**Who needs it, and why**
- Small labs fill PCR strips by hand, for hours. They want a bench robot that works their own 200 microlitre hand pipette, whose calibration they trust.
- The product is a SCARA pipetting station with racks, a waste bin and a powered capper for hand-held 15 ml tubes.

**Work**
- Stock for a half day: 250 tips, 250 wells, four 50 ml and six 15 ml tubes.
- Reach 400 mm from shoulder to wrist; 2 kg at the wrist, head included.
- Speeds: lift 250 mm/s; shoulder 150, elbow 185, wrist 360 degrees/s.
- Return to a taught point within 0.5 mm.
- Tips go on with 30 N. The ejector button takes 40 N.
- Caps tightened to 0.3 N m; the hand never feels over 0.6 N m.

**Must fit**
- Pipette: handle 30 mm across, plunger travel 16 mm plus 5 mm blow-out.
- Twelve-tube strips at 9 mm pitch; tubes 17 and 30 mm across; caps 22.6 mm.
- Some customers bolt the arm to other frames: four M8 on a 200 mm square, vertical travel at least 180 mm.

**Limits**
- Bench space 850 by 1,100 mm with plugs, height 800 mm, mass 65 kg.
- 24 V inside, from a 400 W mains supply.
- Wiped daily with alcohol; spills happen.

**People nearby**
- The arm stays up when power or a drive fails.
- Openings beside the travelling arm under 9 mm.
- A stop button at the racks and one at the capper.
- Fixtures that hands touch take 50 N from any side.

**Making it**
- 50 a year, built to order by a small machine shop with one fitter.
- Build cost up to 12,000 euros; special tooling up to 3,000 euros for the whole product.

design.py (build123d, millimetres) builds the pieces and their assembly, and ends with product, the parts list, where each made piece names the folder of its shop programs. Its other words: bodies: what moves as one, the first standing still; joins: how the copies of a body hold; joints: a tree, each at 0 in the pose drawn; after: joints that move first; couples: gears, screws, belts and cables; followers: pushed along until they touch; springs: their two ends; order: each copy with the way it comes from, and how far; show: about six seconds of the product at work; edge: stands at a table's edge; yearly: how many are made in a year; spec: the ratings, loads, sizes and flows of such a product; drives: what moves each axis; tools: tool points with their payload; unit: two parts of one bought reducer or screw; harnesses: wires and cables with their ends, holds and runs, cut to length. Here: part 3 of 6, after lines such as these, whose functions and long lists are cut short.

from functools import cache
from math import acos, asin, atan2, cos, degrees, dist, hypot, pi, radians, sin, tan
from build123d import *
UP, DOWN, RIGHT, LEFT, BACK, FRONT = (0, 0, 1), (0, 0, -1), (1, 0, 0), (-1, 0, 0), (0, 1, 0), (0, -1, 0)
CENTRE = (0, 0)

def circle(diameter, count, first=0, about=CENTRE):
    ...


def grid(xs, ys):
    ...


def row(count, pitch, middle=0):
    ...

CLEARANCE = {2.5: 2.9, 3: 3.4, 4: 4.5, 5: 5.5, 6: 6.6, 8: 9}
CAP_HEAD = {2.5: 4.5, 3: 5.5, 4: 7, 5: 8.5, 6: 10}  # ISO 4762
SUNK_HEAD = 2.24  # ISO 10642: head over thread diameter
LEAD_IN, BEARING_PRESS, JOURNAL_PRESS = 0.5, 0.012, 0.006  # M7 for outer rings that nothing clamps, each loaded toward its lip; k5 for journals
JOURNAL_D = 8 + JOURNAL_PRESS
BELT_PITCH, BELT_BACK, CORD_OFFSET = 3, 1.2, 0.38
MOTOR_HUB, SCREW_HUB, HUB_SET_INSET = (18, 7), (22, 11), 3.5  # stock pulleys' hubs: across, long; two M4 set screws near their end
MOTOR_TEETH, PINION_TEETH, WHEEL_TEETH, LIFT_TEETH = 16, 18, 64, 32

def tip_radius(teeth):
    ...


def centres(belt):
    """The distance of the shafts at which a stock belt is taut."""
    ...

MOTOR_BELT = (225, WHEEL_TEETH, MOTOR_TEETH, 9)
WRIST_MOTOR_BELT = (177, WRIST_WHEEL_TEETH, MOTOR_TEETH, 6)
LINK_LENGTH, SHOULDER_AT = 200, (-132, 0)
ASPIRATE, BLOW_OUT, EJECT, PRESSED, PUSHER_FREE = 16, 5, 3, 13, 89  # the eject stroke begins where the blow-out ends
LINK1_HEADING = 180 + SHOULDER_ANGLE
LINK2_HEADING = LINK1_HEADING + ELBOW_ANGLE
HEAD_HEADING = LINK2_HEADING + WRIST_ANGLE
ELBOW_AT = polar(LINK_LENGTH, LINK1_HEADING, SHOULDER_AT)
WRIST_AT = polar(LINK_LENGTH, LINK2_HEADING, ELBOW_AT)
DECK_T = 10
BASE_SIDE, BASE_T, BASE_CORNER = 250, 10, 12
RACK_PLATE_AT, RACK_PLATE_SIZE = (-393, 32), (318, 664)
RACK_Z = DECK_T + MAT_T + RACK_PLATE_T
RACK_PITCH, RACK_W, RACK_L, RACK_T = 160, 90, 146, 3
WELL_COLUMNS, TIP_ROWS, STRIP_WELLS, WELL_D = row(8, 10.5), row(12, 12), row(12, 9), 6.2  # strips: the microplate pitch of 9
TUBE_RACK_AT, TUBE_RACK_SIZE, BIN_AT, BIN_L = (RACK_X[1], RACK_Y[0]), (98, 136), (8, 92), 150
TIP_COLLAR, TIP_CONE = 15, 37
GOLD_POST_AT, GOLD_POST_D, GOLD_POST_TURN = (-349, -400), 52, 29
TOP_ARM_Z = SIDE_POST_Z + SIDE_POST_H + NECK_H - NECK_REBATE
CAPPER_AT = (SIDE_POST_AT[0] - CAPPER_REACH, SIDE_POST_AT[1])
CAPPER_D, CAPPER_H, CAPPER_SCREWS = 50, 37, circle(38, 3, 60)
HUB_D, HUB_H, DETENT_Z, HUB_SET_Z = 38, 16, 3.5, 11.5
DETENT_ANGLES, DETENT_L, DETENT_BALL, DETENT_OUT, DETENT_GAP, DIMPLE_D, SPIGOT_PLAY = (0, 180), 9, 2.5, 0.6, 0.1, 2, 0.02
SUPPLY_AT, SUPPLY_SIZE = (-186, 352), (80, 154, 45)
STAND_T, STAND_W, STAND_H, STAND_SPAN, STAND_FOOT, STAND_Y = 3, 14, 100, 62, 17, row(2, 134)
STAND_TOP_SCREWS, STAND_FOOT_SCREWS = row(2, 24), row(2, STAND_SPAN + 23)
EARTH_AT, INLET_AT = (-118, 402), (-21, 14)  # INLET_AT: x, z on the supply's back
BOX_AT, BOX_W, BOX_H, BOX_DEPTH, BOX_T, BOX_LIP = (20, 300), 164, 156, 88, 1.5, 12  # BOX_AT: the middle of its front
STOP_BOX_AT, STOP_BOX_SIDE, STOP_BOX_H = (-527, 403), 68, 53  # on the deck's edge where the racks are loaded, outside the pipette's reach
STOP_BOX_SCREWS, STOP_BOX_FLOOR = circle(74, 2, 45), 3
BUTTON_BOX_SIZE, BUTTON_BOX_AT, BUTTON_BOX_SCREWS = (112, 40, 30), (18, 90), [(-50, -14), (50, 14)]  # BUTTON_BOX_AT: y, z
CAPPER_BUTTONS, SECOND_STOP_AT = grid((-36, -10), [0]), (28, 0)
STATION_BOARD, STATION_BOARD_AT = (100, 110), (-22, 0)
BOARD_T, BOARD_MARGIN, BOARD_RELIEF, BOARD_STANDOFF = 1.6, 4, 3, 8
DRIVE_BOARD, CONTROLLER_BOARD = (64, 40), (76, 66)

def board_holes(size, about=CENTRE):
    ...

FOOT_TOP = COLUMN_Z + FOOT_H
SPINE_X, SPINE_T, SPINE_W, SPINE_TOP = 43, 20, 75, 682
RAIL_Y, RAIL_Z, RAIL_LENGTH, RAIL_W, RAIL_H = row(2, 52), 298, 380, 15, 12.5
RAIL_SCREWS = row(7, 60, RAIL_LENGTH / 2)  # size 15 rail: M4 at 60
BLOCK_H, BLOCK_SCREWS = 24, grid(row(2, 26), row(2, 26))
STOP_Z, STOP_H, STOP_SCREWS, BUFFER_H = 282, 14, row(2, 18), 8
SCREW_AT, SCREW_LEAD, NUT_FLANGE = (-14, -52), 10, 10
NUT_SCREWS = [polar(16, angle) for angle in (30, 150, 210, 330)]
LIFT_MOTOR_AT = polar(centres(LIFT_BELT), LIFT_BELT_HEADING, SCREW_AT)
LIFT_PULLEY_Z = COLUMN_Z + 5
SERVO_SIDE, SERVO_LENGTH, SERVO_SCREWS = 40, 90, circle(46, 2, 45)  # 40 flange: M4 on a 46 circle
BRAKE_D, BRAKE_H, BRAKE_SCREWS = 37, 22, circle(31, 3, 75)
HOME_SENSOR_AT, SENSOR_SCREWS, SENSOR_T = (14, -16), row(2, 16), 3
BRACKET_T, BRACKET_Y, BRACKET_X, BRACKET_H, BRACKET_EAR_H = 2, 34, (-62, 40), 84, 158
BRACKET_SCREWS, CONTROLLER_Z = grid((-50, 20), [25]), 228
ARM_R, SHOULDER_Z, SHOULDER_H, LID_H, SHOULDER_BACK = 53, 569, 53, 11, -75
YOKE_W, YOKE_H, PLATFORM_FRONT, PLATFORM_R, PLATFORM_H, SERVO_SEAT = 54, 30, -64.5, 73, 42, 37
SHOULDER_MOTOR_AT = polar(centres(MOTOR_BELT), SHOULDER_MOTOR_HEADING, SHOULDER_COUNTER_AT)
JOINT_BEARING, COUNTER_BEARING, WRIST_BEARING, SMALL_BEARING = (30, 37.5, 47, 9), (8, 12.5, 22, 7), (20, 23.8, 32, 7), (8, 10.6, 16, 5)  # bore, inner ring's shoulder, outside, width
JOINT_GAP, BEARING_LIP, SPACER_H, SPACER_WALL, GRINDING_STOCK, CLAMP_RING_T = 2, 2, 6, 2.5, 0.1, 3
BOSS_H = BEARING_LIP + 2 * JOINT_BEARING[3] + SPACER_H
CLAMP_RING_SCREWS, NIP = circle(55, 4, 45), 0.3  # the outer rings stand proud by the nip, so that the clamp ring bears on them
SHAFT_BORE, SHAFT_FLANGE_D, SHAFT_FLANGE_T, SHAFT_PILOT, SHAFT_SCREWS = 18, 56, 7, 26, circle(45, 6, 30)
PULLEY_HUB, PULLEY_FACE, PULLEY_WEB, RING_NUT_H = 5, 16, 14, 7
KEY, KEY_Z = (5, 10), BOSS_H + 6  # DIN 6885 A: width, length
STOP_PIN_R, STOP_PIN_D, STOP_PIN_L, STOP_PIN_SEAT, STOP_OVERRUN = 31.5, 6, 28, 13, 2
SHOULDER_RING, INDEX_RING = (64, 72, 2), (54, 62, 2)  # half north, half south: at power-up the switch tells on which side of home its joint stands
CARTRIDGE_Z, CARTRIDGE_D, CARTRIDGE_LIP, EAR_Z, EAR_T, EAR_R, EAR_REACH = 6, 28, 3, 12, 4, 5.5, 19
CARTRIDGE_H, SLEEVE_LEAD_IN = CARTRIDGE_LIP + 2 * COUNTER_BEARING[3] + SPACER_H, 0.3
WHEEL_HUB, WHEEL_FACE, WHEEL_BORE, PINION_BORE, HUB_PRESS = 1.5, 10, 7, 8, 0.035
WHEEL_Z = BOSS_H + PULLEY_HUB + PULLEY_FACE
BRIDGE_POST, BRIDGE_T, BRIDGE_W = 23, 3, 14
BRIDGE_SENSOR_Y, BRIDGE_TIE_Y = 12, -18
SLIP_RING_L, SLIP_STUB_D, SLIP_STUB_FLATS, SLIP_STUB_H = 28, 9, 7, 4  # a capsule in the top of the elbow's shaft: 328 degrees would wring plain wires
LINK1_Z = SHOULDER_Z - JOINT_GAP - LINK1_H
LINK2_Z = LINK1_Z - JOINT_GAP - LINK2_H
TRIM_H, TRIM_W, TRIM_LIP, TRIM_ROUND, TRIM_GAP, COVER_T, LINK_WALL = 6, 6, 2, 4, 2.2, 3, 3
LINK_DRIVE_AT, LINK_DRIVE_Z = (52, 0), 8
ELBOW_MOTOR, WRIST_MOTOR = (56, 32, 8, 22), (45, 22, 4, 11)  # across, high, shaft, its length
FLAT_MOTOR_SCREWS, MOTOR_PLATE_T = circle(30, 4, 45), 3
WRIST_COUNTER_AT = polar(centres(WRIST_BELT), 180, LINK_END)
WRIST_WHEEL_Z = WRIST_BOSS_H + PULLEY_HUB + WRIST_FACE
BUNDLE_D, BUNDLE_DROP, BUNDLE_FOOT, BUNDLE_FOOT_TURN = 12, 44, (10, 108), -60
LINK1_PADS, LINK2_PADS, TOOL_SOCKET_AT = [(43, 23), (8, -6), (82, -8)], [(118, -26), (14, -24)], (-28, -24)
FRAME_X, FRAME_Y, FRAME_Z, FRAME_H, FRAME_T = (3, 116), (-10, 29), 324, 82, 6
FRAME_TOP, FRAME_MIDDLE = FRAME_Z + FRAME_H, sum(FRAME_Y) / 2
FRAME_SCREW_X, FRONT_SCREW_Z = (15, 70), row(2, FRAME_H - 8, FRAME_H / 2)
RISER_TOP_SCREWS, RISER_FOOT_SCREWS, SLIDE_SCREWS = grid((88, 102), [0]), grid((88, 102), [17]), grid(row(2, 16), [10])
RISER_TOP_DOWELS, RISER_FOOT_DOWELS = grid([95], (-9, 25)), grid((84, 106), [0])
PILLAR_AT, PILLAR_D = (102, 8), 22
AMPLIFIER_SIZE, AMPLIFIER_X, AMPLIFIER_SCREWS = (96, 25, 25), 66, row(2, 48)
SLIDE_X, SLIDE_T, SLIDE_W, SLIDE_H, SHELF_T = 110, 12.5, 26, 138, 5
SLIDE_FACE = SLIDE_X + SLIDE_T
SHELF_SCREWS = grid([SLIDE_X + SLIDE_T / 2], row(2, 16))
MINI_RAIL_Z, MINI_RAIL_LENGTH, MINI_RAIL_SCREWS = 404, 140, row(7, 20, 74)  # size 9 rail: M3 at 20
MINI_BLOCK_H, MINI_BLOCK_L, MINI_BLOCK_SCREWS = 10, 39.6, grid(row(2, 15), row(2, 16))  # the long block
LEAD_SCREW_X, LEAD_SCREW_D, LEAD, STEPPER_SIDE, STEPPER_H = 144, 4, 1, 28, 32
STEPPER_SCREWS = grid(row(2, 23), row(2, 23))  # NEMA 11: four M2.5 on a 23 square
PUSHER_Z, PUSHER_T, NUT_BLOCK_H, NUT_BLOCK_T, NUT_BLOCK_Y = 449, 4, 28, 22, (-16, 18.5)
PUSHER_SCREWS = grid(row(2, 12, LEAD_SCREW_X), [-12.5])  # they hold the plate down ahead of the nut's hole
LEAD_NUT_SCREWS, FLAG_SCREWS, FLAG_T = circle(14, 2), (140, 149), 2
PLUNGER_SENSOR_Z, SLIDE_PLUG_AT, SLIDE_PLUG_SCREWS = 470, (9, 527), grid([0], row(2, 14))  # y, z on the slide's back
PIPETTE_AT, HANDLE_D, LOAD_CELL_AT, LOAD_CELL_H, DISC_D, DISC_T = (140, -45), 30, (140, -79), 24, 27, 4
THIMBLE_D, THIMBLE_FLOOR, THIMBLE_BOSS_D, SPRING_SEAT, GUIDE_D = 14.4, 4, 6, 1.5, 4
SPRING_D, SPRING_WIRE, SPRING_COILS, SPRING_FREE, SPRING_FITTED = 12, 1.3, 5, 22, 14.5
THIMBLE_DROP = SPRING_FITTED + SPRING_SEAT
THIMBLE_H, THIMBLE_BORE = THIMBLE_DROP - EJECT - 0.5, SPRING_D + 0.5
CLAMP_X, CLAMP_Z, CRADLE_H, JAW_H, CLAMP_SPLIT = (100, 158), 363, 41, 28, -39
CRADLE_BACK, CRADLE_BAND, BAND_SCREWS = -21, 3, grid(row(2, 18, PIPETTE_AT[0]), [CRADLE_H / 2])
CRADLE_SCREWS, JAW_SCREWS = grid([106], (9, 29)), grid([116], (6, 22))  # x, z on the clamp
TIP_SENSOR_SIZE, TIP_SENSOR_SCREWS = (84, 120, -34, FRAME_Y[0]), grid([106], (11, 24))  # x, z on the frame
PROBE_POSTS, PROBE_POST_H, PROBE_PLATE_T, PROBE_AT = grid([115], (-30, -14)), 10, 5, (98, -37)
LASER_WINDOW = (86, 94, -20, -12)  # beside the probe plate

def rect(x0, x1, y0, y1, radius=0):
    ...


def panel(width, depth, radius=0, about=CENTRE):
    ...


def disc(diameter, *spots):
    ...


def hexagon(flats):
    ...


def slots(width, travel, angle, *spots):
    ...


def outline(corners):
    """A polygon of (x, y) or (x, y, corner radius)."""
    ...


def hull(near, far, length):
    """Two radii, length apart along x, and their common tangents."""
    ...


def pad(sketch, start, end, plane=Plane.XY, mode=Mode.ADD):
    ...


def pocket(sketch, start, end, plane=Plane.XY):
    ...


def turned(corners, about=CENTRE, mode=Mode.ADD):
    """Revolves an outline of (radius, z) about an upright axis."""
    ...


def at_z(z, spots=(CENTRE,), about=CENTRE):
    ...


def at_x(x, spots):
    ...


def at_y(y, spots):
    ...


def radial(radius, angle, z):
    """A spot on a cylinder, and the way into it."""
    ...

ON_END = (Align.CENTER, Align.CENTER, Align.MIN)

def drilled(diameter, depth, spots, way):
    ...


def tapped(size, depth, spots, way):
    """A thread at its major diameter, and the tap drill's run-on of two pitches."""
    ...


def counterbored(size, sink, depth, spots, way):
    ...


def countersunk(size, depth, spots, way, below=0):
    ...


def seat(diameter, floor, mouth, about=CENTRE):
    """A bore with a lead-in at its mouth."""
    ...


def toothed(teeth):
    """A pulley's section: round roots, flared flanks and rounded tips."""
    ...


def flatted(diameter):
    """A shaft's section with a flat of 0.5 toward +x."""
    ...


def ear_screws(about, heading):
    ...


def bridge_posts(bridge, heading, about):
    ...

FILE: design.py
FRAME_SIDE_SCREWS = grid(FRAME_SCREW_X, row(2, FRAME_H - FRAME_T, FRAME_H / 2))
FRAME_FRONT_SCREWS = grid((FRAME_Y[0] + FRAME_T / 2, FRAME_Y[1] - FRAME_T / 2), FRONT_SCREW_Z)


@cache
def make_frame_side():
    """Lies flat: y is up when it stands in the head."""
    with BuildPart() as part:
        pad(rect(*FRAME_X, 0, FRAME_H) - rect(30, 98, 10, FRAME_H - 12, 5.5), 0, FRAME_T)
        drilled(CLEARANCE[3], FRAME_T, at_z(0, FRAME_SIDE_SCREWS), UP)
        tapped(3, FRAME_T, at_z(0, TIP_SENSOR_SCREWS), UP)
        tapped(4, FRAME_T, at_z(0, CRADLE_SCREWS, (0, CLAMP_Z - FRAME_Z)), UP)
        tapped(3, 7, at_x(FRAME_X[1], grid(FRONT_SCREW_Z, [FRAME_T / 2])), LEFT)
    return part.part


@cache
def make_frame_front():
    with BuildPart() as part:
        pad(rect(*FRAME_Y, 0, FRAME_H) - rect(FRAME_Y[0] + 7, FRAME_Y[1] - 4, 10, FRAME_H - 11, 3), 0, FRAME_T)
        drilled(CLEARANCE[3], FRAME_T, at_z(0, FRAME_FRONT_SCREWS), UP)
    return part.part


def frame_tie():
    """The plate between the frame's sides."""
    left, right = FRAME_Y[0] + FRAME_T, FRAME_Y[1] - FRAME_T
    pad(rect(*FRAME_X, left, right), 0, FRAME_T)
    for y, way in ((left, BACK), (right, FRONT)):
        tapped(3, 7, at_y(y, grid(FRAME_SCREW_X, [FRAME_T / 2])), way)


@cache
def make_frame_roof():
    with BuildPart() as part:
        frame_tie()
        tapped(4, FRAME_T, at_z(0, RISER_FOOT_SCREWS), UP)
        drilled(3, FRAME_T, at_z(0, RISER_FOOT_DOWELS), UP)  # reamed
        countersunk(4, FRAME_T, at_z(FRAME_T, [PILLAR_AT]), DOWN)
    return part.part


@cache
def make_frame_floor():
    with BuildPart() as part:
        frame_tie()
        countersunk(3, FRAME_T, at_z(0, grid(AMPLIFIER_SCREWS, [0]), (AMPLIFIER_X, FRAME_MIDDLE)), UP)
    return part.part


PILLAR_H = FRAME_H - 2 * FRAME_T - AMPLIFIER_SIZE[2]


@cache
def make_frame_pillar():
    radius = PILLAR_D / 2
    with BuildPart() as part:
        turned([(0, 0), (radius - 3, 0), (radius - 3, 8), (radius, 10), (radius, PILLAR_H), (0, PILLAR_H)])
        tapped(4, 8, at_z(PILLAR_H), DOWN)
    return part.part


SLIDE_MIDDLE = SLIDE_X + SLIDE_T / 2


@cache
def make_slide_body():
    with BuildPart() as part:
        pad(rect(SLIDE_X, SLIDE_FACE, -SLIDE_W / 2, SLIDE_W / 2), 0, SLIDE_H)
        tapped(3, 7, at_x(SLIDE_FACE, grid([0], [MINI_RAIL_Z - FRAME_TOP + z for z in MINI_RAIL_SCREWS])), LEFT)
        tapped(4, SLIDE_T, at_x(SLIDE_FACE, SLIDE_SCREWS), LEFT)
        tapped(3, 6, at_z(SLIDE_H, SHELF_SCREWS), DOWN)
        tapped(3, 6, at_y(SLIDE_W / 2, grid([SLIDE_MIDDLE], [PLUNGER_SENSOR_Z - FRAME_TOP + z for z in SENSOR_SCREWS])), FRONT)
        tapped(3, 6, at_x(SLIDE_X, [(SLIDE_PLUG_AT[0], SLIDE_PLUG_AT[1] - FRAME_TOP + z) for _, z in SLIDE_PLUG_SCREWS]), RIGHT)
    return part.part


@cache
def make_motor_shelf():
    with BuildPart() as part:
        pad(rect(SLIDE_X, LEAD_SCREW_X + 15, -15, 15, 3), 0, SHELF_T)
        seat(22.1, 0, SHELF_T, (LEAD_SCREW_X, 0))  # NEMA 11 pilot
        counterbored(2.5, 2.5, SHELF_T, at_z(0, STEPPER_SCREWS, (LEAD_SCREW_X, 0)), UP)
        countersunk(3, SHELF_T, at_z(SHELF_T, SHELF_SCREWS), DOWN)
    return part.part


NUT_BLOCK_X = SLIDE_FACE + MINI_BLOCK_H


@cache
def make_nut_block():
    with BuildPart() as part:
        pad(rect(NUT_BLOCK_X, NUT_BLOCK_X + NUT_BLOCK_T, *NUT_BLOCK_Y, 1), 0, NUT_BLOCK_H)
        drilled(9.2, NUT_BLOCK_H, [(LEAD_SCREW_X, 0, 0)], UP)
        tapped(3, 7, at_z(NUT_BLOCK_H, LEAD_NUT_SCREWS, (LEAD_SCREW_X, 0)) + at_z(NUT_BLOCK_H, PUSHER_SCREWS), DOWN)
        drilled(CLEARANCE[3], NUT_BLOCK_T, at_x(NUT_BLOCK_X, [(y, NUT_BLOCK_H / 2 + z) for y, z in MINI_BLOCK_SCREWS]), RIGHT)
        tapped(3, 5, at_y(NUT_BLOCK_Y[1], grid(FLAG_SCREWS, [NUT_BLOCK_H / 2])), FRONT)
    return part.part


@cache
def make_home_flag():
    with BuildPart() as part:
        pad(rect(SLIDE_X, NUT_BLOCK_X + NUT_BLOCK_T, -11, 5, 1) - disc(4.1, (SLIDE_MIDDLE, -3)), 0, FLAG_T)
        drilled(CLEARANCE[3], FLAG_T, at_z(0, grid(FLAG_SCREWS, [0])), UP)
    return part.part


@cache
def make_pusher_plate():
    with BuildPart() as part:
        pad(rect(NUT_BLOCK_X + 0.5, NUT_BLOCK_X + 23, -100, NUT_BLOCK_Y[1], 3) - disc(9.2, (LEAD_SCREW_X, 0)), 0, PUSHER_T)
        pocket(slots(PUSHER_T, dist(*LEAD_NUT_SCREWS) - 0.6, 0, (LEAD_SCREW_X, 0)), 0, PUSHER_T)
        drilled(CLEARANCE[3], PUSHER_T, at_z(0, PUSHER_SCREWS), UP)
        countersunk(3, PUSHER_T, at_z(PUSHER_T, [LOAD_CELL_AT]), DOWN)
        drilled(GUIDE_D, PUSHER_T, at_z(0, [PIPETTE_AT]), UP)  # reamed: the thimble's guide slides in it
    return part.part


def thimble_blank():
    with BuildPart() as part:
        turned([(0, 0), (THIMBLE_D / 2 - LEAD_IN, 0), (THIMBLE_D / 2, LEAD_IN), (THIMBLE_D / 2, THIMBLE_H), (0, THIMBLE_H)])
        drilled(THIMBLE_BORE, THIMBLE_H - THIMBLE_FLOOR, at_z(THIMBLE_H), DOWN)
        drilled(3, THIMBLE_FLOOR, at_z(0), UP)  # M3
    return part.part


@cache
def make_thimble():
    """The thumb on the plunger, and the cup of its spring, which seats in a groove round the thread's boss."""
    with BuildPart() as part:
        add(thimble_blank())
        pocket(disc(THIMBLE_BORE) - disc(THIMBLE_BOSS_D), SPRING_SEAT, THIMBLE_FLOOR)
    return part.part


@cache
def make_thimble_spring():
    with BuildPart() as part:
        pad(disc(SPRING_D) - disc(SPRING_D - 2 * SPRING_WIRE), 0, SPRING_FITTED)
    return part.part


@cache
def make_ejector_disc():
    with BuildPart() as part:
        pad(disc(DISC_D), 0, DISC_T)
        countersunk(3, DISC_T, at_z(0), UP)
    return part.part


def cradle_plan(back_face):
    back, front = CLAMP_X
    return outline([(back, CLAMP_SPLIT, 1), (front, CLAMP_SPLIT, 1), (front, back_face, 2), (SLIDE_FACE - 0.5, back_face, 5.5),
                    (SLIDE_FACE - 0.5, FRAME_Y[0]), (back, FRAME_Y[0], 1)]) - disc(HANDLE_D, PIPETTE_AT)


def cradle_blank():
    with BuildPart() as part:
        pad(cradle_plan(CRADLE_BACK), 0, CRADLE_H)
        pad(cradle_plan(CRADLE_BACK + CRADLE_BAND), *row(2, 20, CRADLE_H / 2))
        counterbored(4, 9, FRAME_Y[0] - CLAMP_SPLIT, at_y(CLAMP_SPLIT, CRADLE_SCREWS), BACK)
        tapped(4, 11, at_y(CLAMP_SPLIT, JAW_SCREWS), BACK)
        tapped(3, 7, at_y(CRADLE_BACK + CRADLE_BAND, BAND_SCREWS), FRONT)
    return part.part


@cache
def make_pipette_cradle():
    with BuildPart() as part:
        add(cradle_blank())
        pocket(rect(PIPETTE_AT[0], CLAMP_X[1], CLAMP_SPLIT, CLAMP_SPLIT + 5), *row(2, 10, CRADLE_H / 2))
    return part.part


JAW_BACK, HEEL_GAP = PIPETTE_AT[1] - 22, 0.3


@cache
def make_pipette_jaw():
    """A strap clamp: its screws draw the heel onto the cradle, and then press the nose onto the handle."""
    heel, front, nose = 110, CLAMP_X[1], PIPETTE_AT[1] - 9
    plan = outline([(heel, JAW_BACK, 2), (front, JAW_BACK, 2), (front, nose, 1), (122, nose, 4.5), (122, CLAMP_SPLIT - 1), (heel + 2, CLAMP_SPLIT - HEEL_GAP), (heel, CLAMP_SPLIT - HEEL_GAP)])
    with BuildPart() as part:
        pad(plan - disc(HANDLE_D, PIPETTE_AT), 0, JAW_H)
        pad(outline([(122, JAW_BACK), (136, JAW_BACK - 4, 2), (front, JAW_BACK - 4, 2), (front, JAW_BACK + 3), (122, JAW_BACK + 3)]), JAW_H / 2, JAW_H - 2)  # rib
        drilled(CLEARANCE[4], CLAMP_SPLIT - JAW_BACK, at_y(JAW_BACK, JAW_SCREWS), BACK)
    return part.part


@cache
def make_probe_plate():
    with BuildPart() as part:
        pad(outline([(90, -45, 3), (120, -45, 3), (120, -9, 3), (108, -9, 3), (90, -29, 3)]), 0, PROBE_PLATE_T)
        drilled(CLEARANCE[3], PROBE_PLATE_T, at_z(0, PROBE_POSTS), UP)
        tapped(5, PROBE_PLATE_T, at_z(0, [PROBE_AT]), UP)
    return part.part


# ================================================================ Bought parts, drawn simply
@cache
def make_screw(standard, size, length):
    radius = size / 2
    head, top, key = {
        "ISO4762": lambda: ([(radius, 0), (CAP_HEAD[size] / 2, 0), (CAP_HEAD[size] / 2, size), (0, size)], size, 0.8 * size),
        "ISO7380": lambda: ([(radius, 0), (0.95 * size - 0.6 * (size > 6), 0), (0.85 * size - 0.4 * (size > 6), 0.22 * size), (0.4 * size, 0.55 * size), (0, 0.55 * size)], 0.55 * size, 0.62 * size),
        "ISO10642": lambda: ([(radius, radius - SUNK_HEAD * radius), (SUNK_HEAD * radius, 0), (0, 0)], 0, 0.62 * size),
        "ISO4026": lambda: ([(radius, 0), (0, 0)], 0, 0.5 * size),
    }[standard]()
    with BuildPart() as part:
        turned([(0, -length), (0.8 * radius, -length), (radius, 0.2 * radius - length)] + head)
        pocket(hexagon(key), top - 0.42 * size, top)
    return part.part


@cache
def make_ring(bore, outside, width):
    """A bearing's ring, a washer, or with no bore a dowel or a magnet."""
    with BuildPart() as part:
        pad(disc(outside) - disc(bore) if bore else disc(outside), 0, width)
    return part.part


def make_inner_ring(bearing):
    return make_ring(bearing[0], bearing[1], bearing[3])


def make_outer_ring(bearing):
    return make_ring(bearing[1] + 0.1, bearing[2], bearing[3])


@cache
def make_ring_nut(thread, outside, height):
    with BuildPart() as part:
        pad(disc(outside) - disc(thread), 0, height)
        drilled(2.6, 3, at_z(height, circle((thread + outside) / 2, 4)), DOWN)
    return part.part


@cache
def make_nut(thread, flats, height):
    with BuildPart() as part:
        pad(hexagon(flats) - disc(thread), 0, height)
    return part.part


@cache
def make_key(key):
    with BuildPart() as part:
        pad(slots(key[0], key[1] - key[0], 90), 0, key[0], Plane.YZ)
    return part.part


@cache
def make_circlip():
    """DIN 471, with its lugs."""
    with BuildPart() as part:
        pad(disc(10.4) + (disc(14) & rect(0, 7, -3, 3)) - disc(7.6) - rect(0, 8, -0.5, 0.5) - disc(1.2, *grid([5.4], row(2, 3.5))), -0.8, 0)
    return part.part


@cache
def make_ball_plunger():
    """z = 0 lies under its head; the ball is drawn as it sits in its dimple."""
    with BuildPart() as part:
        turned([(0, -DETENT_L), (1.6, -DETENT_L), (2, 0.4 - DETENT_L), (2, 0), (3, 0), (3, 3), (0, 3)])
        with Locations((0, 0, DETENT_BALL / 2 - DETENT_L - DETENT_OUT)):
            Sphere(DETENT_BALL / 2)
        pocket(hexagon(2), 1.2, 3)
    return part.part

@cache
def make_slip_ring():
    """z = 0 is the top of the shaft, in whose chamfer its rim seats."""
    radius = SHAFT_BORE / 2 + 0.045
    with BuildPart() as part:
        turned([(0, -SLIP_RING_L), (radius - LEAD_IN, -SLIP_RING_L), (radius, LEAD_IN - SLIP_RING_L), (radius, -1.5), (radius + 1.35, 0), (0, 0)])
        drilled(SLIP_STUB_D + 0.1, SLIP_RING_L - 4, at_z(0), DOWN)
    return part.part


@cache
def make_slip_ring_stub():
    with BuildPart() as part:
        pad(disc(SLIP_STUB_D), 4 - SLIP_RING_L, SLIP_STUB_H - BRIDGE_T)
        pad(disc(SLIP_STUB_D) & panel(SLIP_STUB_D, SLIP_STUB_FLATS), 0, SLIP_STUB_H)
    return part.part


@cache
def make_hex_post(height):
    with BuildPart() as part:
        pad(hexagon(5.5), 0, height)
        pad(disc(3), -5, 0)
        drilled(3, 7, at_z(height), DOWN)
    return part.part


@cache
def make_clinch_nut():
    with BuildPart() as part:
        turned([(1.5, -0.9), (2.1, -0.9), (2.1, 0), (3.15, 0), (3.15, 1.5), (1.5, 1.5)])
    return part.part


@cache
def make_buffer():
    with BuildPart() as part:
        turned([(0, -6), (2, -6), (2, 0), (5, 0), (5, BUFFER_H), (0, BUFFER_H)])
    return part.part


@cache
def make_tie_mount(side):
    with BuildPart() as part:
        pad(panel(side, side, 1), 0, 1.2)
        pad(panel(7, 5), 1.2, 4)
        pocket(panel(4, 6), 1.2, 2.8)
    return part.part


@cache
def make_hanger_tie():
    """A long cable tie through a pad's slot, and once round the head's cables."""
    eye = (0, BUNDLE_DROP)
    with BuildPart() as part:
        pad(rect(-5, 5, 1.7, BUNDLE_DROP, 2) - rect(-3.9, 3.9, 2.8, BUNDLE_DROP, 0.9) + disc(BUNDLE_D + 2.2, eye) - disc(BUNDLE_D, eye), -1.8, 1.8, Plane.YZ)
    return part.part


SADDLE_FLOOR = 1.5


@cache
def make_tie_saddle():
    with BuildPart() as part:
        pad(panel(14, 16, 2), 0, 4)
        drilled(8.2, 4 - SADDLE_FLOOR, at_z(4), DOWN)
        drilled(CLEARANCE[4], 4, at_z(0), UP)
    return part.part


@cache
def make_foam_pad():
    with BuildPart() as part:
        pad(panel(22, 22, 1), 0, 1)
    return part.part


@cache
def make_gland(thread, bore):
    flats = thread + 3 + (thread > 12)
    with BuildPart() as part:
        turned([(0, -8), (thread / 2, -8), (thread / 2, 5.5), (flats / 2 + 0.9, 5.5), (flats / 2 + 0.9, 16), (thread / 2, 22), (0, 22)])
        pad(hexagon(flats), 0, 3.5)
        drilled(bore, 30, at_z(22), DOWN)
    return part.part


@cache
def make_stop_button(head=17):
    with BuildPart() as part:
        turned([(0, -28), (9.5, -28), (9.5, -10), (11, -10), (11, 0), (14.5, 0), (14.5, 8), (9, 8), (9, 14), (head, 14), (head, 24, 6), (0, 24)])
    return part.part


STOP_OUTLET = (STOP_BOX_SIDE / 2 + 16, 14, 14)


@cache
def make_stop_box():
    side, reach, outlet = STOP_BOX_SIDE, STOP_OUTLET[0], STOP_OUTLET[1:]
    with BuildPart() as part:
        pad(panel(side, side, 5), 0, STOP_BOX_H)
        fillet(part.edges().group_by(Axis.Z)[-1], 2)
        pocket(panel(side + 2, side + 2) - panel(side - 1, side - 1, 4.5), 30, 30.6)  # the lid's seam
        pad(disc(15, outlet), side / 2, reach, Plane.YZ)  # its gland
        drilled(22, 28, at_z(STOP_BOX_H), DOWN)
        counterbored(4, STOP_BOX_H - STOP_BOX_FLOOR, STOP_BOX_H, at_z(STOP_BOX_H, STOP_BOX_SCREWS), DOWN)
    return part.part


BUTTON_OUTLET = (BUTTON_BOX_SIZE[0] / 2 + 16, -6, 12)


@cache
def make_button_box():
    length, width, height = BUTTON_BOX_SIZE
    with BuildPart() as part:
        pad(panel(length, width, 4), 0, height)
        fillet(part.edges().group_by(Axis.Z)[-1], 1.5)
        pad(disc(20, *CAPPER_BUTTONS) - disc(17, *CAPPER_BUTTONS), height, height + 3)  # shrouds
        pad(disc(16, *CAPPER_BUTTONS), height, height + 2)
        pad(disc(15, BUTTON_OUTLET[1:]), length / 2, BUTTON_OUTLET[0], Plane.YZ)  # its gland
        drilled(22, 28, at_z(height, [SECOND_STOP_AT]), DOWN)
        counterbored(4, height - STOP_BOX_FLOOR, height, at_z(height, BUTTON_BOX_SCREWS), DOWN)
    return part.part


TOOL_SOCKET_L = 10


@cache
def make_tool_socket():
    """M8, four poles, IEC 61076-2-104."""
    with BuildPart() as part:
        pad(disc(8), 0, TOOL_SOCKET_L)
        pad(hexagon(14), -2.5, 0)
        pad(disc(10), -5, -2.5)
        pocket(disc(8) - disc(5.4), -5, -0.5)
        drilled(1, 4, at_z(-5, grid(row(2, 3.4), [-0.5]) + grid(row(2, 2.2), [1.4])), UP)
    return part.part


@cache
def make_supply():
    width, depth, height = SUPPLY_SIZE
    with BuildPart() as part:
        pad(panel(width, depth, 1), 0, height)
        pad(panel(64, 29, 1.5, (0, 20.5)), depth / 2, depth / 2 + 0.8, Plane.XZ)
        for line, z in enumerate(row(5, 4.2, 19)):
            for x in row(7, 8.4, 4.2 * (line % 2) - 2):
                pocket(panel(3.8, 3.8, 0, (x, z)), depth / 2 - 8, depth / 2 + 1, Plane.XZ)
        drilled(3.4, 3, at_y(-depth / 2, [(0, height - 3.5)]), BACK)
        pad(panel(31, 23, 2, INLET_AT) - panel(25.4, 17.4, 0, INLET_AT), -depth / 2 - 2, -depth / 2, Plane.XZ)  # IEC 60320 C14
        pad(panel(19, 13, 1, (INLET_AT[0], 34)), -depth / 2 - 3, -depth / 2, Plane.XZ)  # mains switch
        drilled(3, 7, at_z(0, grid(STAND_TOP_SCREWS, STAND_Y)), UP)
    return part.part


@cache
def make_hall_switch():
    """Its lead leaves toward +y."""
    with BuildPart() as part:
        pad(panel(10, 24, 1) - disc(3.2, *grid([0], SENSOR_SCREWS)), 0, SENSOR_T)
    return part.part


def rail_section(width, height, play=0):
    """x is the height above the seat; the block runs in the two grooves."""
    side, top = width / 2 + play, height + play
    half = [(0, side), (height * 0.5, side), (height * 0.68, side - height * 0.14), (height * 0.86, side), (top, side)]
    return outline(half + [(x, -y) for x, y in half[::-1]])


@cache
def make_rail():
    with BuildPart() as part:
        pad(rail_section(RAIL_W, RAIL_H), 0, RAIL_LENGTH)
        counterbored(4, 5.3, RAIL_H, at_x(RAIL_H, grid([0], RAIL_SCREWS)), LEFT)
    return part.part


@cache
def make_rail_block():
    with BuildPart() as part:
        pad(rect(4.5, BLOCK_H, -17, 17) - rail_section(RAIL_W, RAIL_H, 0.04), -28.4, 28.4)
        drilled(4, 6, at_x(BLOCK_H, BLOCK_SCREWS), LEFT)
    return part.part


@cache
def make_mini_rail():
    with BuildPart() as part:
        pad(rail_section(9, 6.5), 0, MINI_RAIL_LENGTH)
        drilled(3.5, 6.5, at_x(6.5, grid([0], MINI_RAIL_SCREWS)), LEFT)
        drilled(6, 3.5, at_x(6.5, grid([0], MINI_RAIL_SCREWS)), LEFT)
    return part.part


@cache
def make_mini_block():
    with BuildPart() as part:
        pad(rect(2, MINI_BLOCK_H, -10, 10) - rail_section(9, 6.5, 0.04), *row(2, MINI_BLOCK_L))
        drilled(3, 3.8, at_x(MINI_BLOCK_H, MINI_BLOCK_SCREWS), LEFT)
    return part.part


LIFT_CARTRIDGE_Z = FOOT_TOP - EAR_Z + CARTRIDGE_Z
SCREW_Z = LIFT_CARTRIDGE_Z + CARTRIDGE_H


@cache
def make_ball_screw():
    brake, bearing = SPINE_TOP - BRAKE_H - SCREW_Z, SPINE_TOP - 0.3 - SCREW_Z  # 0.3 of float under the top bearing
    journal = CARTRIDGE_LIP - CARTRIDGE_H
    with BuildPart() as part:
        turned([(0, journal - 4), (4, journal - 4), (4, journal - 0.9), (3.8, journal - 0.9), (3.8, journal), (JOURNAL_D / 2, journal), (JOURNAL_D / 2, 0), (6, 0), (6, brake), (0, brake)])
        pad(flatted(8), LIFT_PULLEY_Z - SCREW_HUB[1] - SCREW_Z, journal - 4)
        pad(flatted(10), brake, bearing)
        pad(disc(JOURNAL_D), bearing, bearing + 7.5)
    return part.part


@cache
def make_ball_nut():
    with BuildPart() as part:
        pad((disc(40) & panel(40, 30)) - disc(CLEARANCE[4], *NUT_SCREWS), -NUT_FLANGE, 0)
        pad(disc(24), 0, 30)
        drilled(12.1, 40, at_z(30), DOWN)
    return part.part


@cache
def make_brake_magnet():
    with BuildPart() as part:
        turned([(7.3, 0), (BRAKE_D / 2, 0), (BRAKE_D / 2, BRAKE_H), (7.3, BRAKE_H), (7.3, 6.2), (15.3, 6.2), (15.3, 2.8), (7.3, 2.8)])
        drilled(3, 7, at_z(BRAKE_H, BRAKE_SCREWS), DOWN)
    return part.part


@cache
def make_brake_disc():
    with BuildPart() as part:
        turned([(0, 0), (7, 0), (7, 3), (15, 3), (15, 6), (7, 6), (7, 12), (0, 12)])
        pocket(flatted(10), 0, 12)
    return part.part


def rotor_outline(shaft, core, depth, reach, play=0):
    return [(0, 4 - depth - play), (core / 2 + play, 4 - depth - play), (core / 2 + play, play - 9), (shaft / 2 + play, play - 9), (shaft / 2 + play, reach), (0, reach)]


@cache
def make_rotor(core, depth, shaft, reach):
    """z = 0 is the motor's flange."""
    with BuildPart() as part:
        turned(rotor_outline(shaft, core, depth, 3))
        pad(flatted(shaft), 3, reach)
    return part.part


SERVO_ROTOR, CAPPER_ROTOR = (20, 64, 8, 25), (24, CAPPER_H - 8, 8, 8.5)
ELBOW_ROTOR, WRIST_ROTOR = ((motor[0] - 12, *motor[1:]) for motor in (ELBOW_MOTOR, WRIST_MOTOR))


def rotor_room(rotor):
    core, depth, shaft, reach = rotor
    turned(rotor_outline(shaft, core, depth, reach, 0.05), mode=Mode.SUBTRACT)


def cut_square(side, corner):
    return panel(side, side) & Rot(Z=45) * panel(*[(side - corner) * 2 ** 0.5] * 2)


@cache
def make_servo():
    with BuildPart() as part:
        pad(cut_square(SERVO_SIDE, 1.5), -8, 0)
        pad(cut_square(SERVO_SIDE, 5), 22 - SERVO_LENGTH, -8)
        pad(disc(SERVO_SIDE - 2), -SERVO_LENGTH, 22 - SERVO_LENGTH)  # encoder
        pad(disc(30), 0, 2.5)
        drilled(4, 8, at_z(0, SERVO_SCREWS), DOWN)
        rotor_room(SERVO_ROTOR)
    return part.part


@cache
def make_flat_motor(motor, rotor):
    with BuildPart() as part:
        pad(disc(motor[0]), -motor[1], 0)
        pad(disc(16), 0, 2)
        drilled(3, 6.5, at_z(0, FLAT_MOTOR_SCREWS), DOWN)
        rotor_room(rotor)
    return part.part


@cache
def make_capper_motor():
    with BuildPart() as part:
        pad(disc(CAPPER_D), -CAPPER_H, 0)
        pocket(disc(CAPPER_D + 2) - disc(CAPPER_D - 1), 11.7 - CAPPER_H, 12.3 - CAPPER_H)  # seam
        drilled(4, 8, at_z(-CAPPER_H, CAPPER_SCREWS), UP)
        rotor_room(CAPPER_ROTOR)
    return part.part


STEPPER_ROTOR = (14, STEPPER_H, LEAD_SCREW_D, 146)


@cache
def make_stepper():
    with BuildPart() as part:
        pad(cut_square(STEPPER_SIDE, 1.5), -STEPPER_H, 0)
        chamfer(part.edges().group_by(Axis.Z)[0], 1.2)
        for z in (7 - STEPPER_H, -7):  # seams of the end caps
            pocket(panel(STEPPER_SIDE + 2, STEPPER_SIDE + 2) - cut_square(STEPPER_SIDE - 0.6, 1.5), z - 0.2, z + 0.2)
        pad(disc(22), 0, 2)
        drilled(2.5, 4.5, at_z(0, STEPPER_SCREWS), DOWN)
        rotor_room(STEPPER_ROTOR)
    return part.part


@cache
def make_lead_screw():
    core, depth, shaft, reach = STEPPER_ROTOR
    with BuildPart() as part:
        turned(rotor_outline(shaft, core, depth, reach))
    return part.part


@cache
def make_lead_nut():
    with BuildPart() as part:
        pad((disc(21) & panel(21, 12)) - disc(3.2, *LEAD_NUT_SCREWS), 0, 3)
        pad(disc(9), -12, 0)
        drilled(LEAD_SCREW_D + 0.1, 15, at_z(3), DOWN)
    return part.part


def pulley_teeth(teeth, belt, flanged=True):
    pad(toothed(teeth), 0, belt + 2)
    for z in (0, belt + 1.4) if flanged else ():
        pad(disc(2 * tip_radius(teeth) + 4), z, z + 0.6)


@cache
def make_hub_pulley(teeth, belt, hub, flanged=True):
    """Bore 8; the hub lies under z = 0."""
    with BuildPart() as part:
        pulley_teeth(teeth, belt, flanged)
        pad(disc(hub[0]), -hub[1], 0)
        pocket(disc(8), -hub[1], belt + 2)
        for out in (RIGHT, BACK):
            drilled(4, hub[0] / 2, at_z(HUB_SET_INSET - hub[1]), out)
    return part.part


@cache
def make_wrist_motor_pulley():
    with BuildPart() as part:
        pulley_teeth(MOTOR_TEETH, WRIST_MOTOR_BELT[3])
        pocket(flatted(WRIST_MOTOR[2] + 0.04), 0, WRIST_MOTOR_BELT[3] + 2)
    return part.part


@cache
def make_pinion(face):
    with BuildPart() as part:
        pad(toothed(PINION_TEETH) - disc(PINION_BORE), 0, face)
    return part.part


GUIDE_L = PUSHER_T + THIMBLE_DROP - THIMBLE_FLOOR


@cache
def make_shoulder_screw():
    with BuildPart() as part:
        pad(disc(7), 0, 3)
        pad(disc(GUIDE_D - 0.04), -GUIDE_L, 0)
        pad(disc(3), 0.2 - GUIDE_L - THIMBLE_FLOOR, -GUIDE_L)
        pocket(hexagon(2.5), 1, 3)
    return part.part


@cache
def make_belt(belt):
    """From the large pulley along +x; its teeth are left out."""
    large, small, span = tip_radius(belt[1]), tip_radius(belt[2]), centres(belt)
    with BuildPart() as part:
        pad(hull(large + BELT_BACK, small + BELT_BACK, span) - hull(large, small, span), 0, belt[3])
    return part.part


@cache
def make_amplifier():
    with BuildPart() as part:
        pad(panel(*AMPLIFIER_SIZE[:2], 1.5), 0, AMPLIFIER_SIZE[2])
        drilled(3, 7, at_z(0, grid(AMPLIFIER_SCREWS, [0])), UP)
    return part.part


@cache
def make_tip_sensor():
    with BuildPart() as part:
        pad(rect(*TIP_SENSOR_SIZE, 1.5), 0, 31)
        counterbored(3, 9, 24, at_y(TIP_SENSOR_SIZE[2], TIP_SENSOR_SCREWS), BACK)
        drilled(3, 6.5, at_z(0, PROBE_POSTS), UP)
        pocket(rect(*LASER_WINDOW, 1), 0, 0.6)
    return part.part


@cache
def make_level_probe():
    with BuildPart() as part:
        turned([(0, 5), (2.5, 5), (2.5, 0), (5.5, 0), (5.5, -12), (3.5, -13), (3.5, -29), (0, -29)])
    return part.part


@cache
def make_slide_plug():
    with BuildPart() as part:
        pad(rect(-12, 0, -4, 9, 1), -15, 15)
        counterbored(3, 5, 12, at_x(-12, SLIDE_PLUG_SCREWS), RIGHT)
    return part.part


@cache
def make_load_cell():
    with BuildPart() as part:
        pad(disc(13), -LOAD_CELL_H, 0)
        drilled(3, 7, at_z(0), DOWN)
        drilled(3, 7, at_z(-LOAD_CELL_H), UP)
    return part.part


# The pipette: z = 0 is the underside of its finger hook, which lies on the cradle.
PIPETTE_Z, HANDLE_END, NOZZLE_Z, EJECTOR_ROD_AT = CLAMP_Z + CRADLE_H, -113, -210, (0, -9.5)
BUTTON_TOP = PUSHER_Z - THIMBLE_DROP - PIPETTE_Z
PLUNGER_DOWN = ASPIRATE + BLOW_OUT - PRESSED
PUSHER_DOWN = PLUNGER_DOWN + EJECT
EJECTOR_TOP = PUSHER_Z - PIPETTE_Z - LOAD_CELL_H - DISC_T - PLUNGER_DOWN
PLUNGER_COLLAR = -40  # under the button's top
CONE_R, CONE_TAPER, TIP_GRIP = 2.6, 0.035, 0.02  # the tip wedges on the cone, and is free of it 0.6 further down


@cache
def make_pipette():
    grip = HANDLE_D / 2
    with BuildPart() as part:
        turned([(0, NOZZLE_Z - 10), (CONE_R - 10 * CONE_TAPER, NOZZLE_Z - 10), (CONE_R, NOZZLE_Z), (CONE_R, HANDLE_END), (grip - 1, HANDLE_END, 2), (grip + 1, -50), (grip + 1, -43), (grip, -42), (grip, 8, 3),
                (10, 8), (10, 19, 1.5), (0, 19)])
        pad(rect(-8, 8, 8, 27, 6), 0, 7)  # finger hook
        pocket(rect(-12, 12, -30, -8), EJECTOR_TOP - 12 - EJECT, EJECTOR_TOP)  # room for the ejector's button
        pocket(rect(-30, 30, -30, -10.5), EJECTOR_TOP, 20)
        pocket(rect(-7, -1, -34, -15, 1), grip - 2.5, grip, Plane.YZ)  # volume window
        pocket(outline([(grip - 1.5, HANDLE_END + 2), (grip + 2, HANDLE_END + 2), (grip + 2, -44), (grip + 0.5, -44)]), -0.3, 0.3, Plane.XZ.rotated((0, 0, 35)))  # the handle's seam
        drilled(2.5, 3, *radial(grip + 1, -20, -65))
        drilled(2.1, -HANDLE_END, at_z(HANDLE_END, [EJECTOR_ROD_AT]), UP)
        drilled(13.1, 20, at_z(19), DOWN)
        pocket(disc(15.1), BUTTON_TOP + PLUNGER_COLLAR - 3 - PLUNGER_DOWN, BUTTON_TOP + PLUNGER_COLLAR + PRESSED)
        drilled(4.1, 100, at_z(0), DOWN)  # cylinder of the 4 piston: 12.6 microlitres a millimetre
        drilled(1.6, -NOZZLE_Z + 10, at_z(0), DOWN)
    return part.part


@cache
def make_plunger():
    """Its thumb cap is pulled off; the thimble takes its place."""
    with BuildPart() as part:
        turned([(0, -120), (2, -120), (2, PLUNGER_COLLAR - 3), (7.5, PLUNGER_COLLAR - 3), (7.5, PLUNGER_COLLAR), (6.5, PLUNGER_COLLAR), (6.5, 0, 1), (0, 0)])
    return part.part


@cache
def make_ejector():
    with BuildPart() as part:
        turned([(CONE_R + 0.1, NOZZLE_Z + 1), (3.7, NOZZLE_Z + 1), (5, HANDLE_END - 18, 5), (11.5, HANDLE_END - 11, 6), (11.5, HANDLE_END - 0.2), (CONE_R + 0.1, HANDLE_END - 0.2)])
        pad(disc(2, EJECTOR_ROD_AT), HANDLE_END - 1, EJECTOR_TOP - 6)
        pad(rect(-9, 9, -28, -8.2, 4), EJECTOR_TOP - 12, EJECTOR_TOP)
    return part.part


@cache
def make_tip():
    """z = 0 is the shoulder on which it hangs in a rack."""
    with BuildPart() as part:
        turned([(0.3, -TIP_CONE), (0.7, -TIP_CONE), (2.9, 0), (3.8, 0), (3.8, TIP_COLLAR), (CONE_R - TIP_GRIP, TIP_COLLAR), (CONE_R - TIP_GRIP - 12 * CONE_TAPER, TIP_COLLAR - 12)])
    return part.part


@cache
def make_tube_strip():
    with BuildPart() as part:
        pad(slots(8, STRIP_WELLS[-1] - STRIP_WELLS[0], 90), 0, 4)
        with Locations(*at_z(-18, grid([0], STRIP_WELLS))):
            Cone(1.5, 3, 18, align=ON_END)
        drilled(4.4, 9, at_z(4, grid([0], STRIP_WELLS)), DOWN)
    return part.part


@cache
def make_large_tube():
    with BuildPart() as part:
        turned([(0, 0), (4, 0), (14, 16), (14.7, 108), (15.7, 108), (15.7, 110), (14.7, 110), (14.7, 114), (13.7, 114), (13, 16.4), (3.4, 1), (0, 1)])
    return part.part


@cache
def make_waste_bin():
    with BuildPart() as part:
        pad(panel(RACK_W, BIN_L, 6), 0, 90)
        pocket(panel(RACK_W - 3, BIN_L - 3, 4.5), 1.5, 90)
    return part.part


# ================================================================ Where each copy stands, in the order of assembly
# Every screw of the robot, the head and the capper goes in with medium threadlocker.
# Service, with the robot bolted down: the lift belt lies behind the hatch in the pedestal. With its plugs drawn, the collar raised and its seven screws out,
# the shell lifts off upward and bares both motors, their take-ups, the drives and the controller; the strip draws out upward for a new shoulder belt.
# The links' covers come off in place.
PLACES, BODIES, JOINS, SCREWS, TIES = {}, {"frame": []}, [], {}, {}
FLIP = Rot(X=180)
CAP, SUNK, BUTTON, GRUB = ("Cap screw", "ISO4762"), ("Countersunk screw", "ISO10642"), ("Button screw", "ISO7380"), ("Set screw", "ISO4026")


def spot(frame, *point):
    return [round(v, 3) for v in (frame * Pos(*point)).position]


def way(frame, direction):
    return [round(v, 5) for v in (frame * Pos(*direction)).position - frame.position]


def enter(piece, body, place):
    """Enters a copy, and gives its name."""
    PLACES.setdefault(piece, []).append(place)
    BODIES.setdefault(body, []).append(last(piece))
    return last(piece)


def last(piece):
    return f"{piece}-{len(PLACES[piece])}"


def fit(piece, body, *places, side=UP, travel=120, **joins):
    """One step of the order. joins: the kind of join, and the piece whose last copy it is joined to."""
    names = [enter(piece, body, place) for place in places]
    JOINS.extend([name, last(other), kind] for name in names for kind, other in joins.items())
    return {"put": names, "from": list(side), "travel": travel}


def together(first, *others):
    """The parts of one bought unit."""
    return {**first, "put": [name for step in (first, *others) for name in step["put"]]}


def screws(kind, size, length, body, frame, spots, into):
    piece = f"{kind[0]} M{size}x{length}"
    SCREWS[piece] = (kind[1], size, length)
    out = tuple(-v for v in into)
    return fit(piece, body, *(frame * Plane(point, z_dir=out).location for point in spots), side=way(frame, out), travel=length + 12)


def slot_screws(size, length, body, frame, spots, into=DOWN):
    """Cap screws on washers, for slotted holes."""
    out, thickness = tuple(-v for v in into), {3: 0.5, 4: 0.8}[size]
    return [fit(f"Washer M{size}", body, *(frame * Plane(point, z_dir=out).location for point in spots), side=way(frame, out), travel=12),
            screws(CAP, size, length, body, frame, [tuple(p + thickness * o for p, o in zip(point, out)) for point in spots], into)]


def group(name, steps, side=UP, travel=120):
    return [{"group": name, "steps": steps}, {"put": [f"@{name}"], "from": list(side), "travel": travel}]


def tie_mount(name, body, place, base):
    """Its bundle runs along x."""
    step = fit("Tie mount", body, place, side=way(place, UP), travel=60, glue=base)
    TIES[name] = last("Tie mount"), place
    return step


def tie_saddle(name, place):
    """A tie mount that is screwed down, for a cable that may be pulled."""
    step = fit("Tie saddle", "frame", place, side=way(place, UP), travel=30)
    TIES[name] = last("Tie saddle"), place
    return [step, screws(BUTTON, 4, 10, "frame", place, at_z(SADDLE_FLOOR), DOWN)]


def bearing(size, place, fixed, turning, shaft, **more):
    """shaft: the copy that is pressed into it later."""
    step = together(fit(f"Bearing {size} outer", fixed, place, **more), fit(f"Bearing {size} inner", turning, place))
    JOINS.append([step["put"][1], shaft, "press"])
    return step


def hall_switch(body, place, length):
    return [fit("Hall switch", body, place, side=way(place, UP), travel=30), screws(BUTTON, 3, length, body, place, at_z(SENSOR_T, grid([0], SENSOR_SCREWS)), DOWN)]


def drive_board(body, place):
    return [fit("Servo drive", body, place, side=way(place, UP), travel=70), screws(BUTTON, 3, 6, body, place, at_z(BOARD_T, board_holes(DRIVE_BOARD)), DOWN)]


def hub_pulley(piece, body, place, hub, grub, side=UP):
    """One set screw bears on the shaft's flat, the other square to it."""
    z = HUB_SET_INSET - hub[1]
    return [fit(piece, body, place, side=side, travel=30), screws(GRUB, 4, grub, body, place, *radial(3.5 + grub, 0, z)), screws(GRUB, 4, grub, body, place, *radial(4 + grub, 90, z))]


def belt(piece, body, place):
    """An endless belt: hooked over the flanged motor pulley first, then slid onto the plain wheel while the take-up is slack."""
    return {"put": [enter(piece, body, place)], "in_place": "wound"}


def cartridge(place, fixed, turning, shaft):
    return [fit("Cartridge", fixed, place),
            bearing(608, place * Pos(Z=CARTRIDGE_LIP), fixed, turning, shaft, press="Cartridge"),
            fit("Cartridge spacer", fixed, place * Pos(Z=CARTRIDGE_LIP + COUNTER_BEARING[3])),
            fit("Cartridge sleeve", turning, place * Pos(Z=CARTRIDGE_LIP + COUNTER_BEARING[3])),
            bearing(608, place * Pos(Z=CARTRIDGE_H - COUNTER_BEARING[3]), fixed, turning, shaft, press="Cartridge")]


def counter_unit(joint, fixed, place, shaft, band):
    """Cartridge, countershaft, pinion and wheel; place is on the link's underside, with the joint toward -x.
    The belt goes round the pinion before the wheel covers it, and is lowered with the unit onto the joint's plain pulley."""
    turning = f"{joint} countershaft"
    return [*group(turning, [*cartridge(place * Pos(Z=CARTRIDGE_Z), fixed, turning, shaft),
                             fit("Countershaft", turning, place * Pos(Z=CARTRIDGE_Z + CARTRIDGE_H)),
                             fit("Circlip", turning, place * Pos(Z=CARTRIDGE_Z + CARTRIDGE_LIP), side=DOWN, snap="Countershaft"),
                             fit("Pinion", turning, place * Pos(Z=WHEEL_Z - PULLEY_FACE), press="Countershaft"),
                             fit(f"{joint.capitalize()} belt", fixed, place * Pos(-centres(band), 0, WHEEL_Z - PULLEY_FACE + 0.5), travel=40),
                             fit("Counter wheel", turning, place * Pos(Z=WHEEL_Z), press="Countershaft")]),
            *slot_screws(4, 12, fixed, place, at_z(EAR_Z + EAR_T, ear_screws(CENTRE, 0)))]


def joint_bearings(place, fixed, turning, shaft):
    return [bearing(7906, place * Pos(Z=BEARING_LIP), fixed, turning, shaft),
            fit("Joint spacer", fixed, place * Pos(Z=BEARING_LIP + JOINT_BEARING[3])),
            fit("Joint sleeve", turning, place * Pos(Z=BEARING_LIP + JOINT_BEARING[3])),
            bearing(7906, place * Pos(Z=BOSS_H - JOINT_BEARING[3]), fixed, turning, shaft),
            fit("Joint clamp ring", fixed, place * Pos(Z=BOSS_H)),
            screws(SUNK, 3, 8, fixed, place, at_z(BOSS_H + CLAMP_RING_T, CLAMP_RING_SCREWS), DOWN)]


def joint_output(pulley, ring, body, place):
    """Key, pulley, the nut that clamps it to the inner rings, and the index ring, whose poles meet under the switch at home; place turns with the lower link."""
    return [{"put": [enter("Key 5x10", body, place * Pos(JOINT_BEARING[0] / 2 - 0.6 * KEY[0], 0, KEY_Z))], "path": [way(place, (3.3, 0, 0)), [0, 0, 60]]},
            fit(pulley, body, place * Pos(Z=BOSS_H), travel=60),
            fit("Ring nut M30", body, place * Pos(Z=BOSS_H + PULLEY_WEB), travel=40),
            fit(ring, body, place * Pos(Z=WHEEL_Z - INDEX_RING[2]), travel=30, glue=pulley)]


def bridge(piece, size, body, place):
    top = place * Pos(size[0], 0, BOSS_H + BRIDGE_POST + BRIDGE_T)
    return [fit("Bridge post", body, *(place * Pos(*post, BOSS_H) for post in bridge_posts(size, 0, CENTRE)), travel=50),
            fit(piece, body, top * Pos(Z=-BRIDGE_T), travel=30),
            screws(BUTTON, 3, 8, body, top, at_z(0, grid([0], row(2, size[1]))), DOWN),
            *hall_switch(body, top * Pos(Y=BRIDGE_SENSOR_Y) * Rot(Z=180), 6)]


def elbow_motor_pulley(shaft):
    """Its hub is on top."""
    return hub_pulley("Motor pulley", "elbow rotor", shaft * Pos(Z=WHEEL_Z + MOTOR_BELT[3] + 3) * FLIP, MOTOR_HUB, 5)


def wrist_motor_pulley(shaft):
    """The flat drives it, and retaining compound holds it on."""
    return [fit("Wrist motor pulley", "wrist rotor", shaft * Pos(Z=WRIST_WHEEL_Z - 0.5), travel=30, glue="Wrist rotor")]


def flat_motor(joint, body, frame, at, heading, ledge, plate_screws, pulley):
    name, place = joint.capitalize(), frame * Pos(*at, ledge)
    return [*group(f"{joint} motor", [together(fit(f"{name} motor", body, place), fit(f"{name} rotor", f"{joint} rotor", place * Rot(Z=heading))),
                                      fit(f"{name} motor plate", body, place),
                                      screws(SUNK, 3, 8, body, place, at_z(MOTOR_PLATE_T, FLAT_MOTOR_SCREWS), DOWN),
                                      *pulley(frame * Pos(*at) * Rot(Z=heading))]),
            *slot_screws(4, 12, body, frame, at_z(ledge + MOTOR_PLATE_T, plate_screws))]


def joint_shaft(link, body, frame, height):
    rim = height - TRIM_H
    return [fit("Joint shaft", body, frame * Pos(Z=rim)),
            screws(CAP, 4, 12, body, frame, at_z(rim + SHAFT_FLANGE_T - 4.2, SHAFT_SCREWS), DOWN),
            fit("Stop pin", body, frame * Pos(-STOP_PIN_R, 0, rim - STOP_PIN_SEAT), press=f"{link} body")]


def link_lid(link, body, frame, height, spots):
    return [fit(f"{link} trim", body, frame * Pos(Z=height - TRIM_H)),
            fit(f"{link} root cover", body, frame * Pos(Z=height - COVER_T)),
            fit(f"{link} cover", body, frame * Pos(Z=height - COVER_T)),
            screws(SUNK, 3, 8, body, frame, at_z(height, spots), DOWN),
            fit("Stop sleeve", body, frame * Pos(-STOP_PIN_R, 0, height - TRIM_H + SHAFT_FLANGE_T), travel=20, glue="Stop pin")]


def facing(origin, x_dir, z_dir):
    return Plane(origin, x_dir=x_dir, z_dir=z_dir).location


WORLD = Location()
SHOULDER = Pos(Z=SHOULDER_Z)
LINK1 = Pos(*SHOULDER_AT, LINK1_Z) * Rot(Z=LINK1_HEADING)
LINK2 = Pos(*ELBOW_AT, LINK2_Z) * Rot(Z=LINK2_HEADING)
HEAD = Pos(*WRIST_AT) * Rot(Z=HEAD_HEADING)
SPINDLE = HEAD * Pos(Z=LINK2_Z)
PIPETTE = HEAD * Pos(*PIPETTE_AT, PIPETTE_Z)
WRIST_COUNTER = LINK2 * Pos(*WRIST_COUNTER_AT, LINK_DRIVE_Z)
LIFT_MOTOR = Pos(*LIFT_MOTOR_AT, FOOT_TOP) * Rot(Z=90) * FLIP
SHOULDER_MOTOR = SHOULDER * Pos(*SHOULDER_MOTOR_AT, SERVO_SEAT)
LINK_DRIVE = Pos(*LINK_DRIVE_AT, LINK_DRIVE_Z) * Rot(Z=-90)
CONTROLLER = facing((0, BRACKET_Y + BOARD_STANDOFF, CONTROLLER_Z), LEFT, BACK)
BOX = facing((*BOX_AT, DECK_T + BOX_H / 2), RIGHT, BACK)
STATION = BOX * Pos(*STATION_BOARD_AT, BOARD_STANDOFF)
RACKS = Pos(*RACK_PLATE_AT, RACK_Z)
GOLD_POST = Pos(*GOLD_POST_AT) * Rot(Z=GOLD_POST_TURN)
CAPPER = Pos(*CAPPER_AT, TOP_ARM_Z - CAPPER_H)
HUB = CAPPER * Pos(Z=-HUB_H - 0.5)
SUPPLY = Pos(*SUPPLY_AT, DECK_T + STAND_H)
STOP_BOX, EARTH = Pos(*STOP_BOX_AT, DECK_T), Pos(*EARTH_AT, DECK_T)
BUTTON_BOX = facing((BASE_SIDE / 2, *BUTTON_BOX_AT), BACK, RIGHT)
SHAFT_TOP = LINK1_Z + BOSS_H + PULLEY_WEB + RING_NUT_H + 1
SLIP_RING, SLIP_STUB = (Pos(*ELBOW_AT, SHAFT_TOP) * Rot(Z=heading) for heading in (LINK2_HEADING, LINK1_HEADING - 90))
HUB_TIE = Pos(19, 0, LINK_DRIVE_Z)
HANGER_TIE = LINK2 * Pos(*LINK2_PADS[0]) * FLIP
SLIDE_PLUG = HEAD * Pos(SLIDE_X, *SLIDE_PLUG_AT)
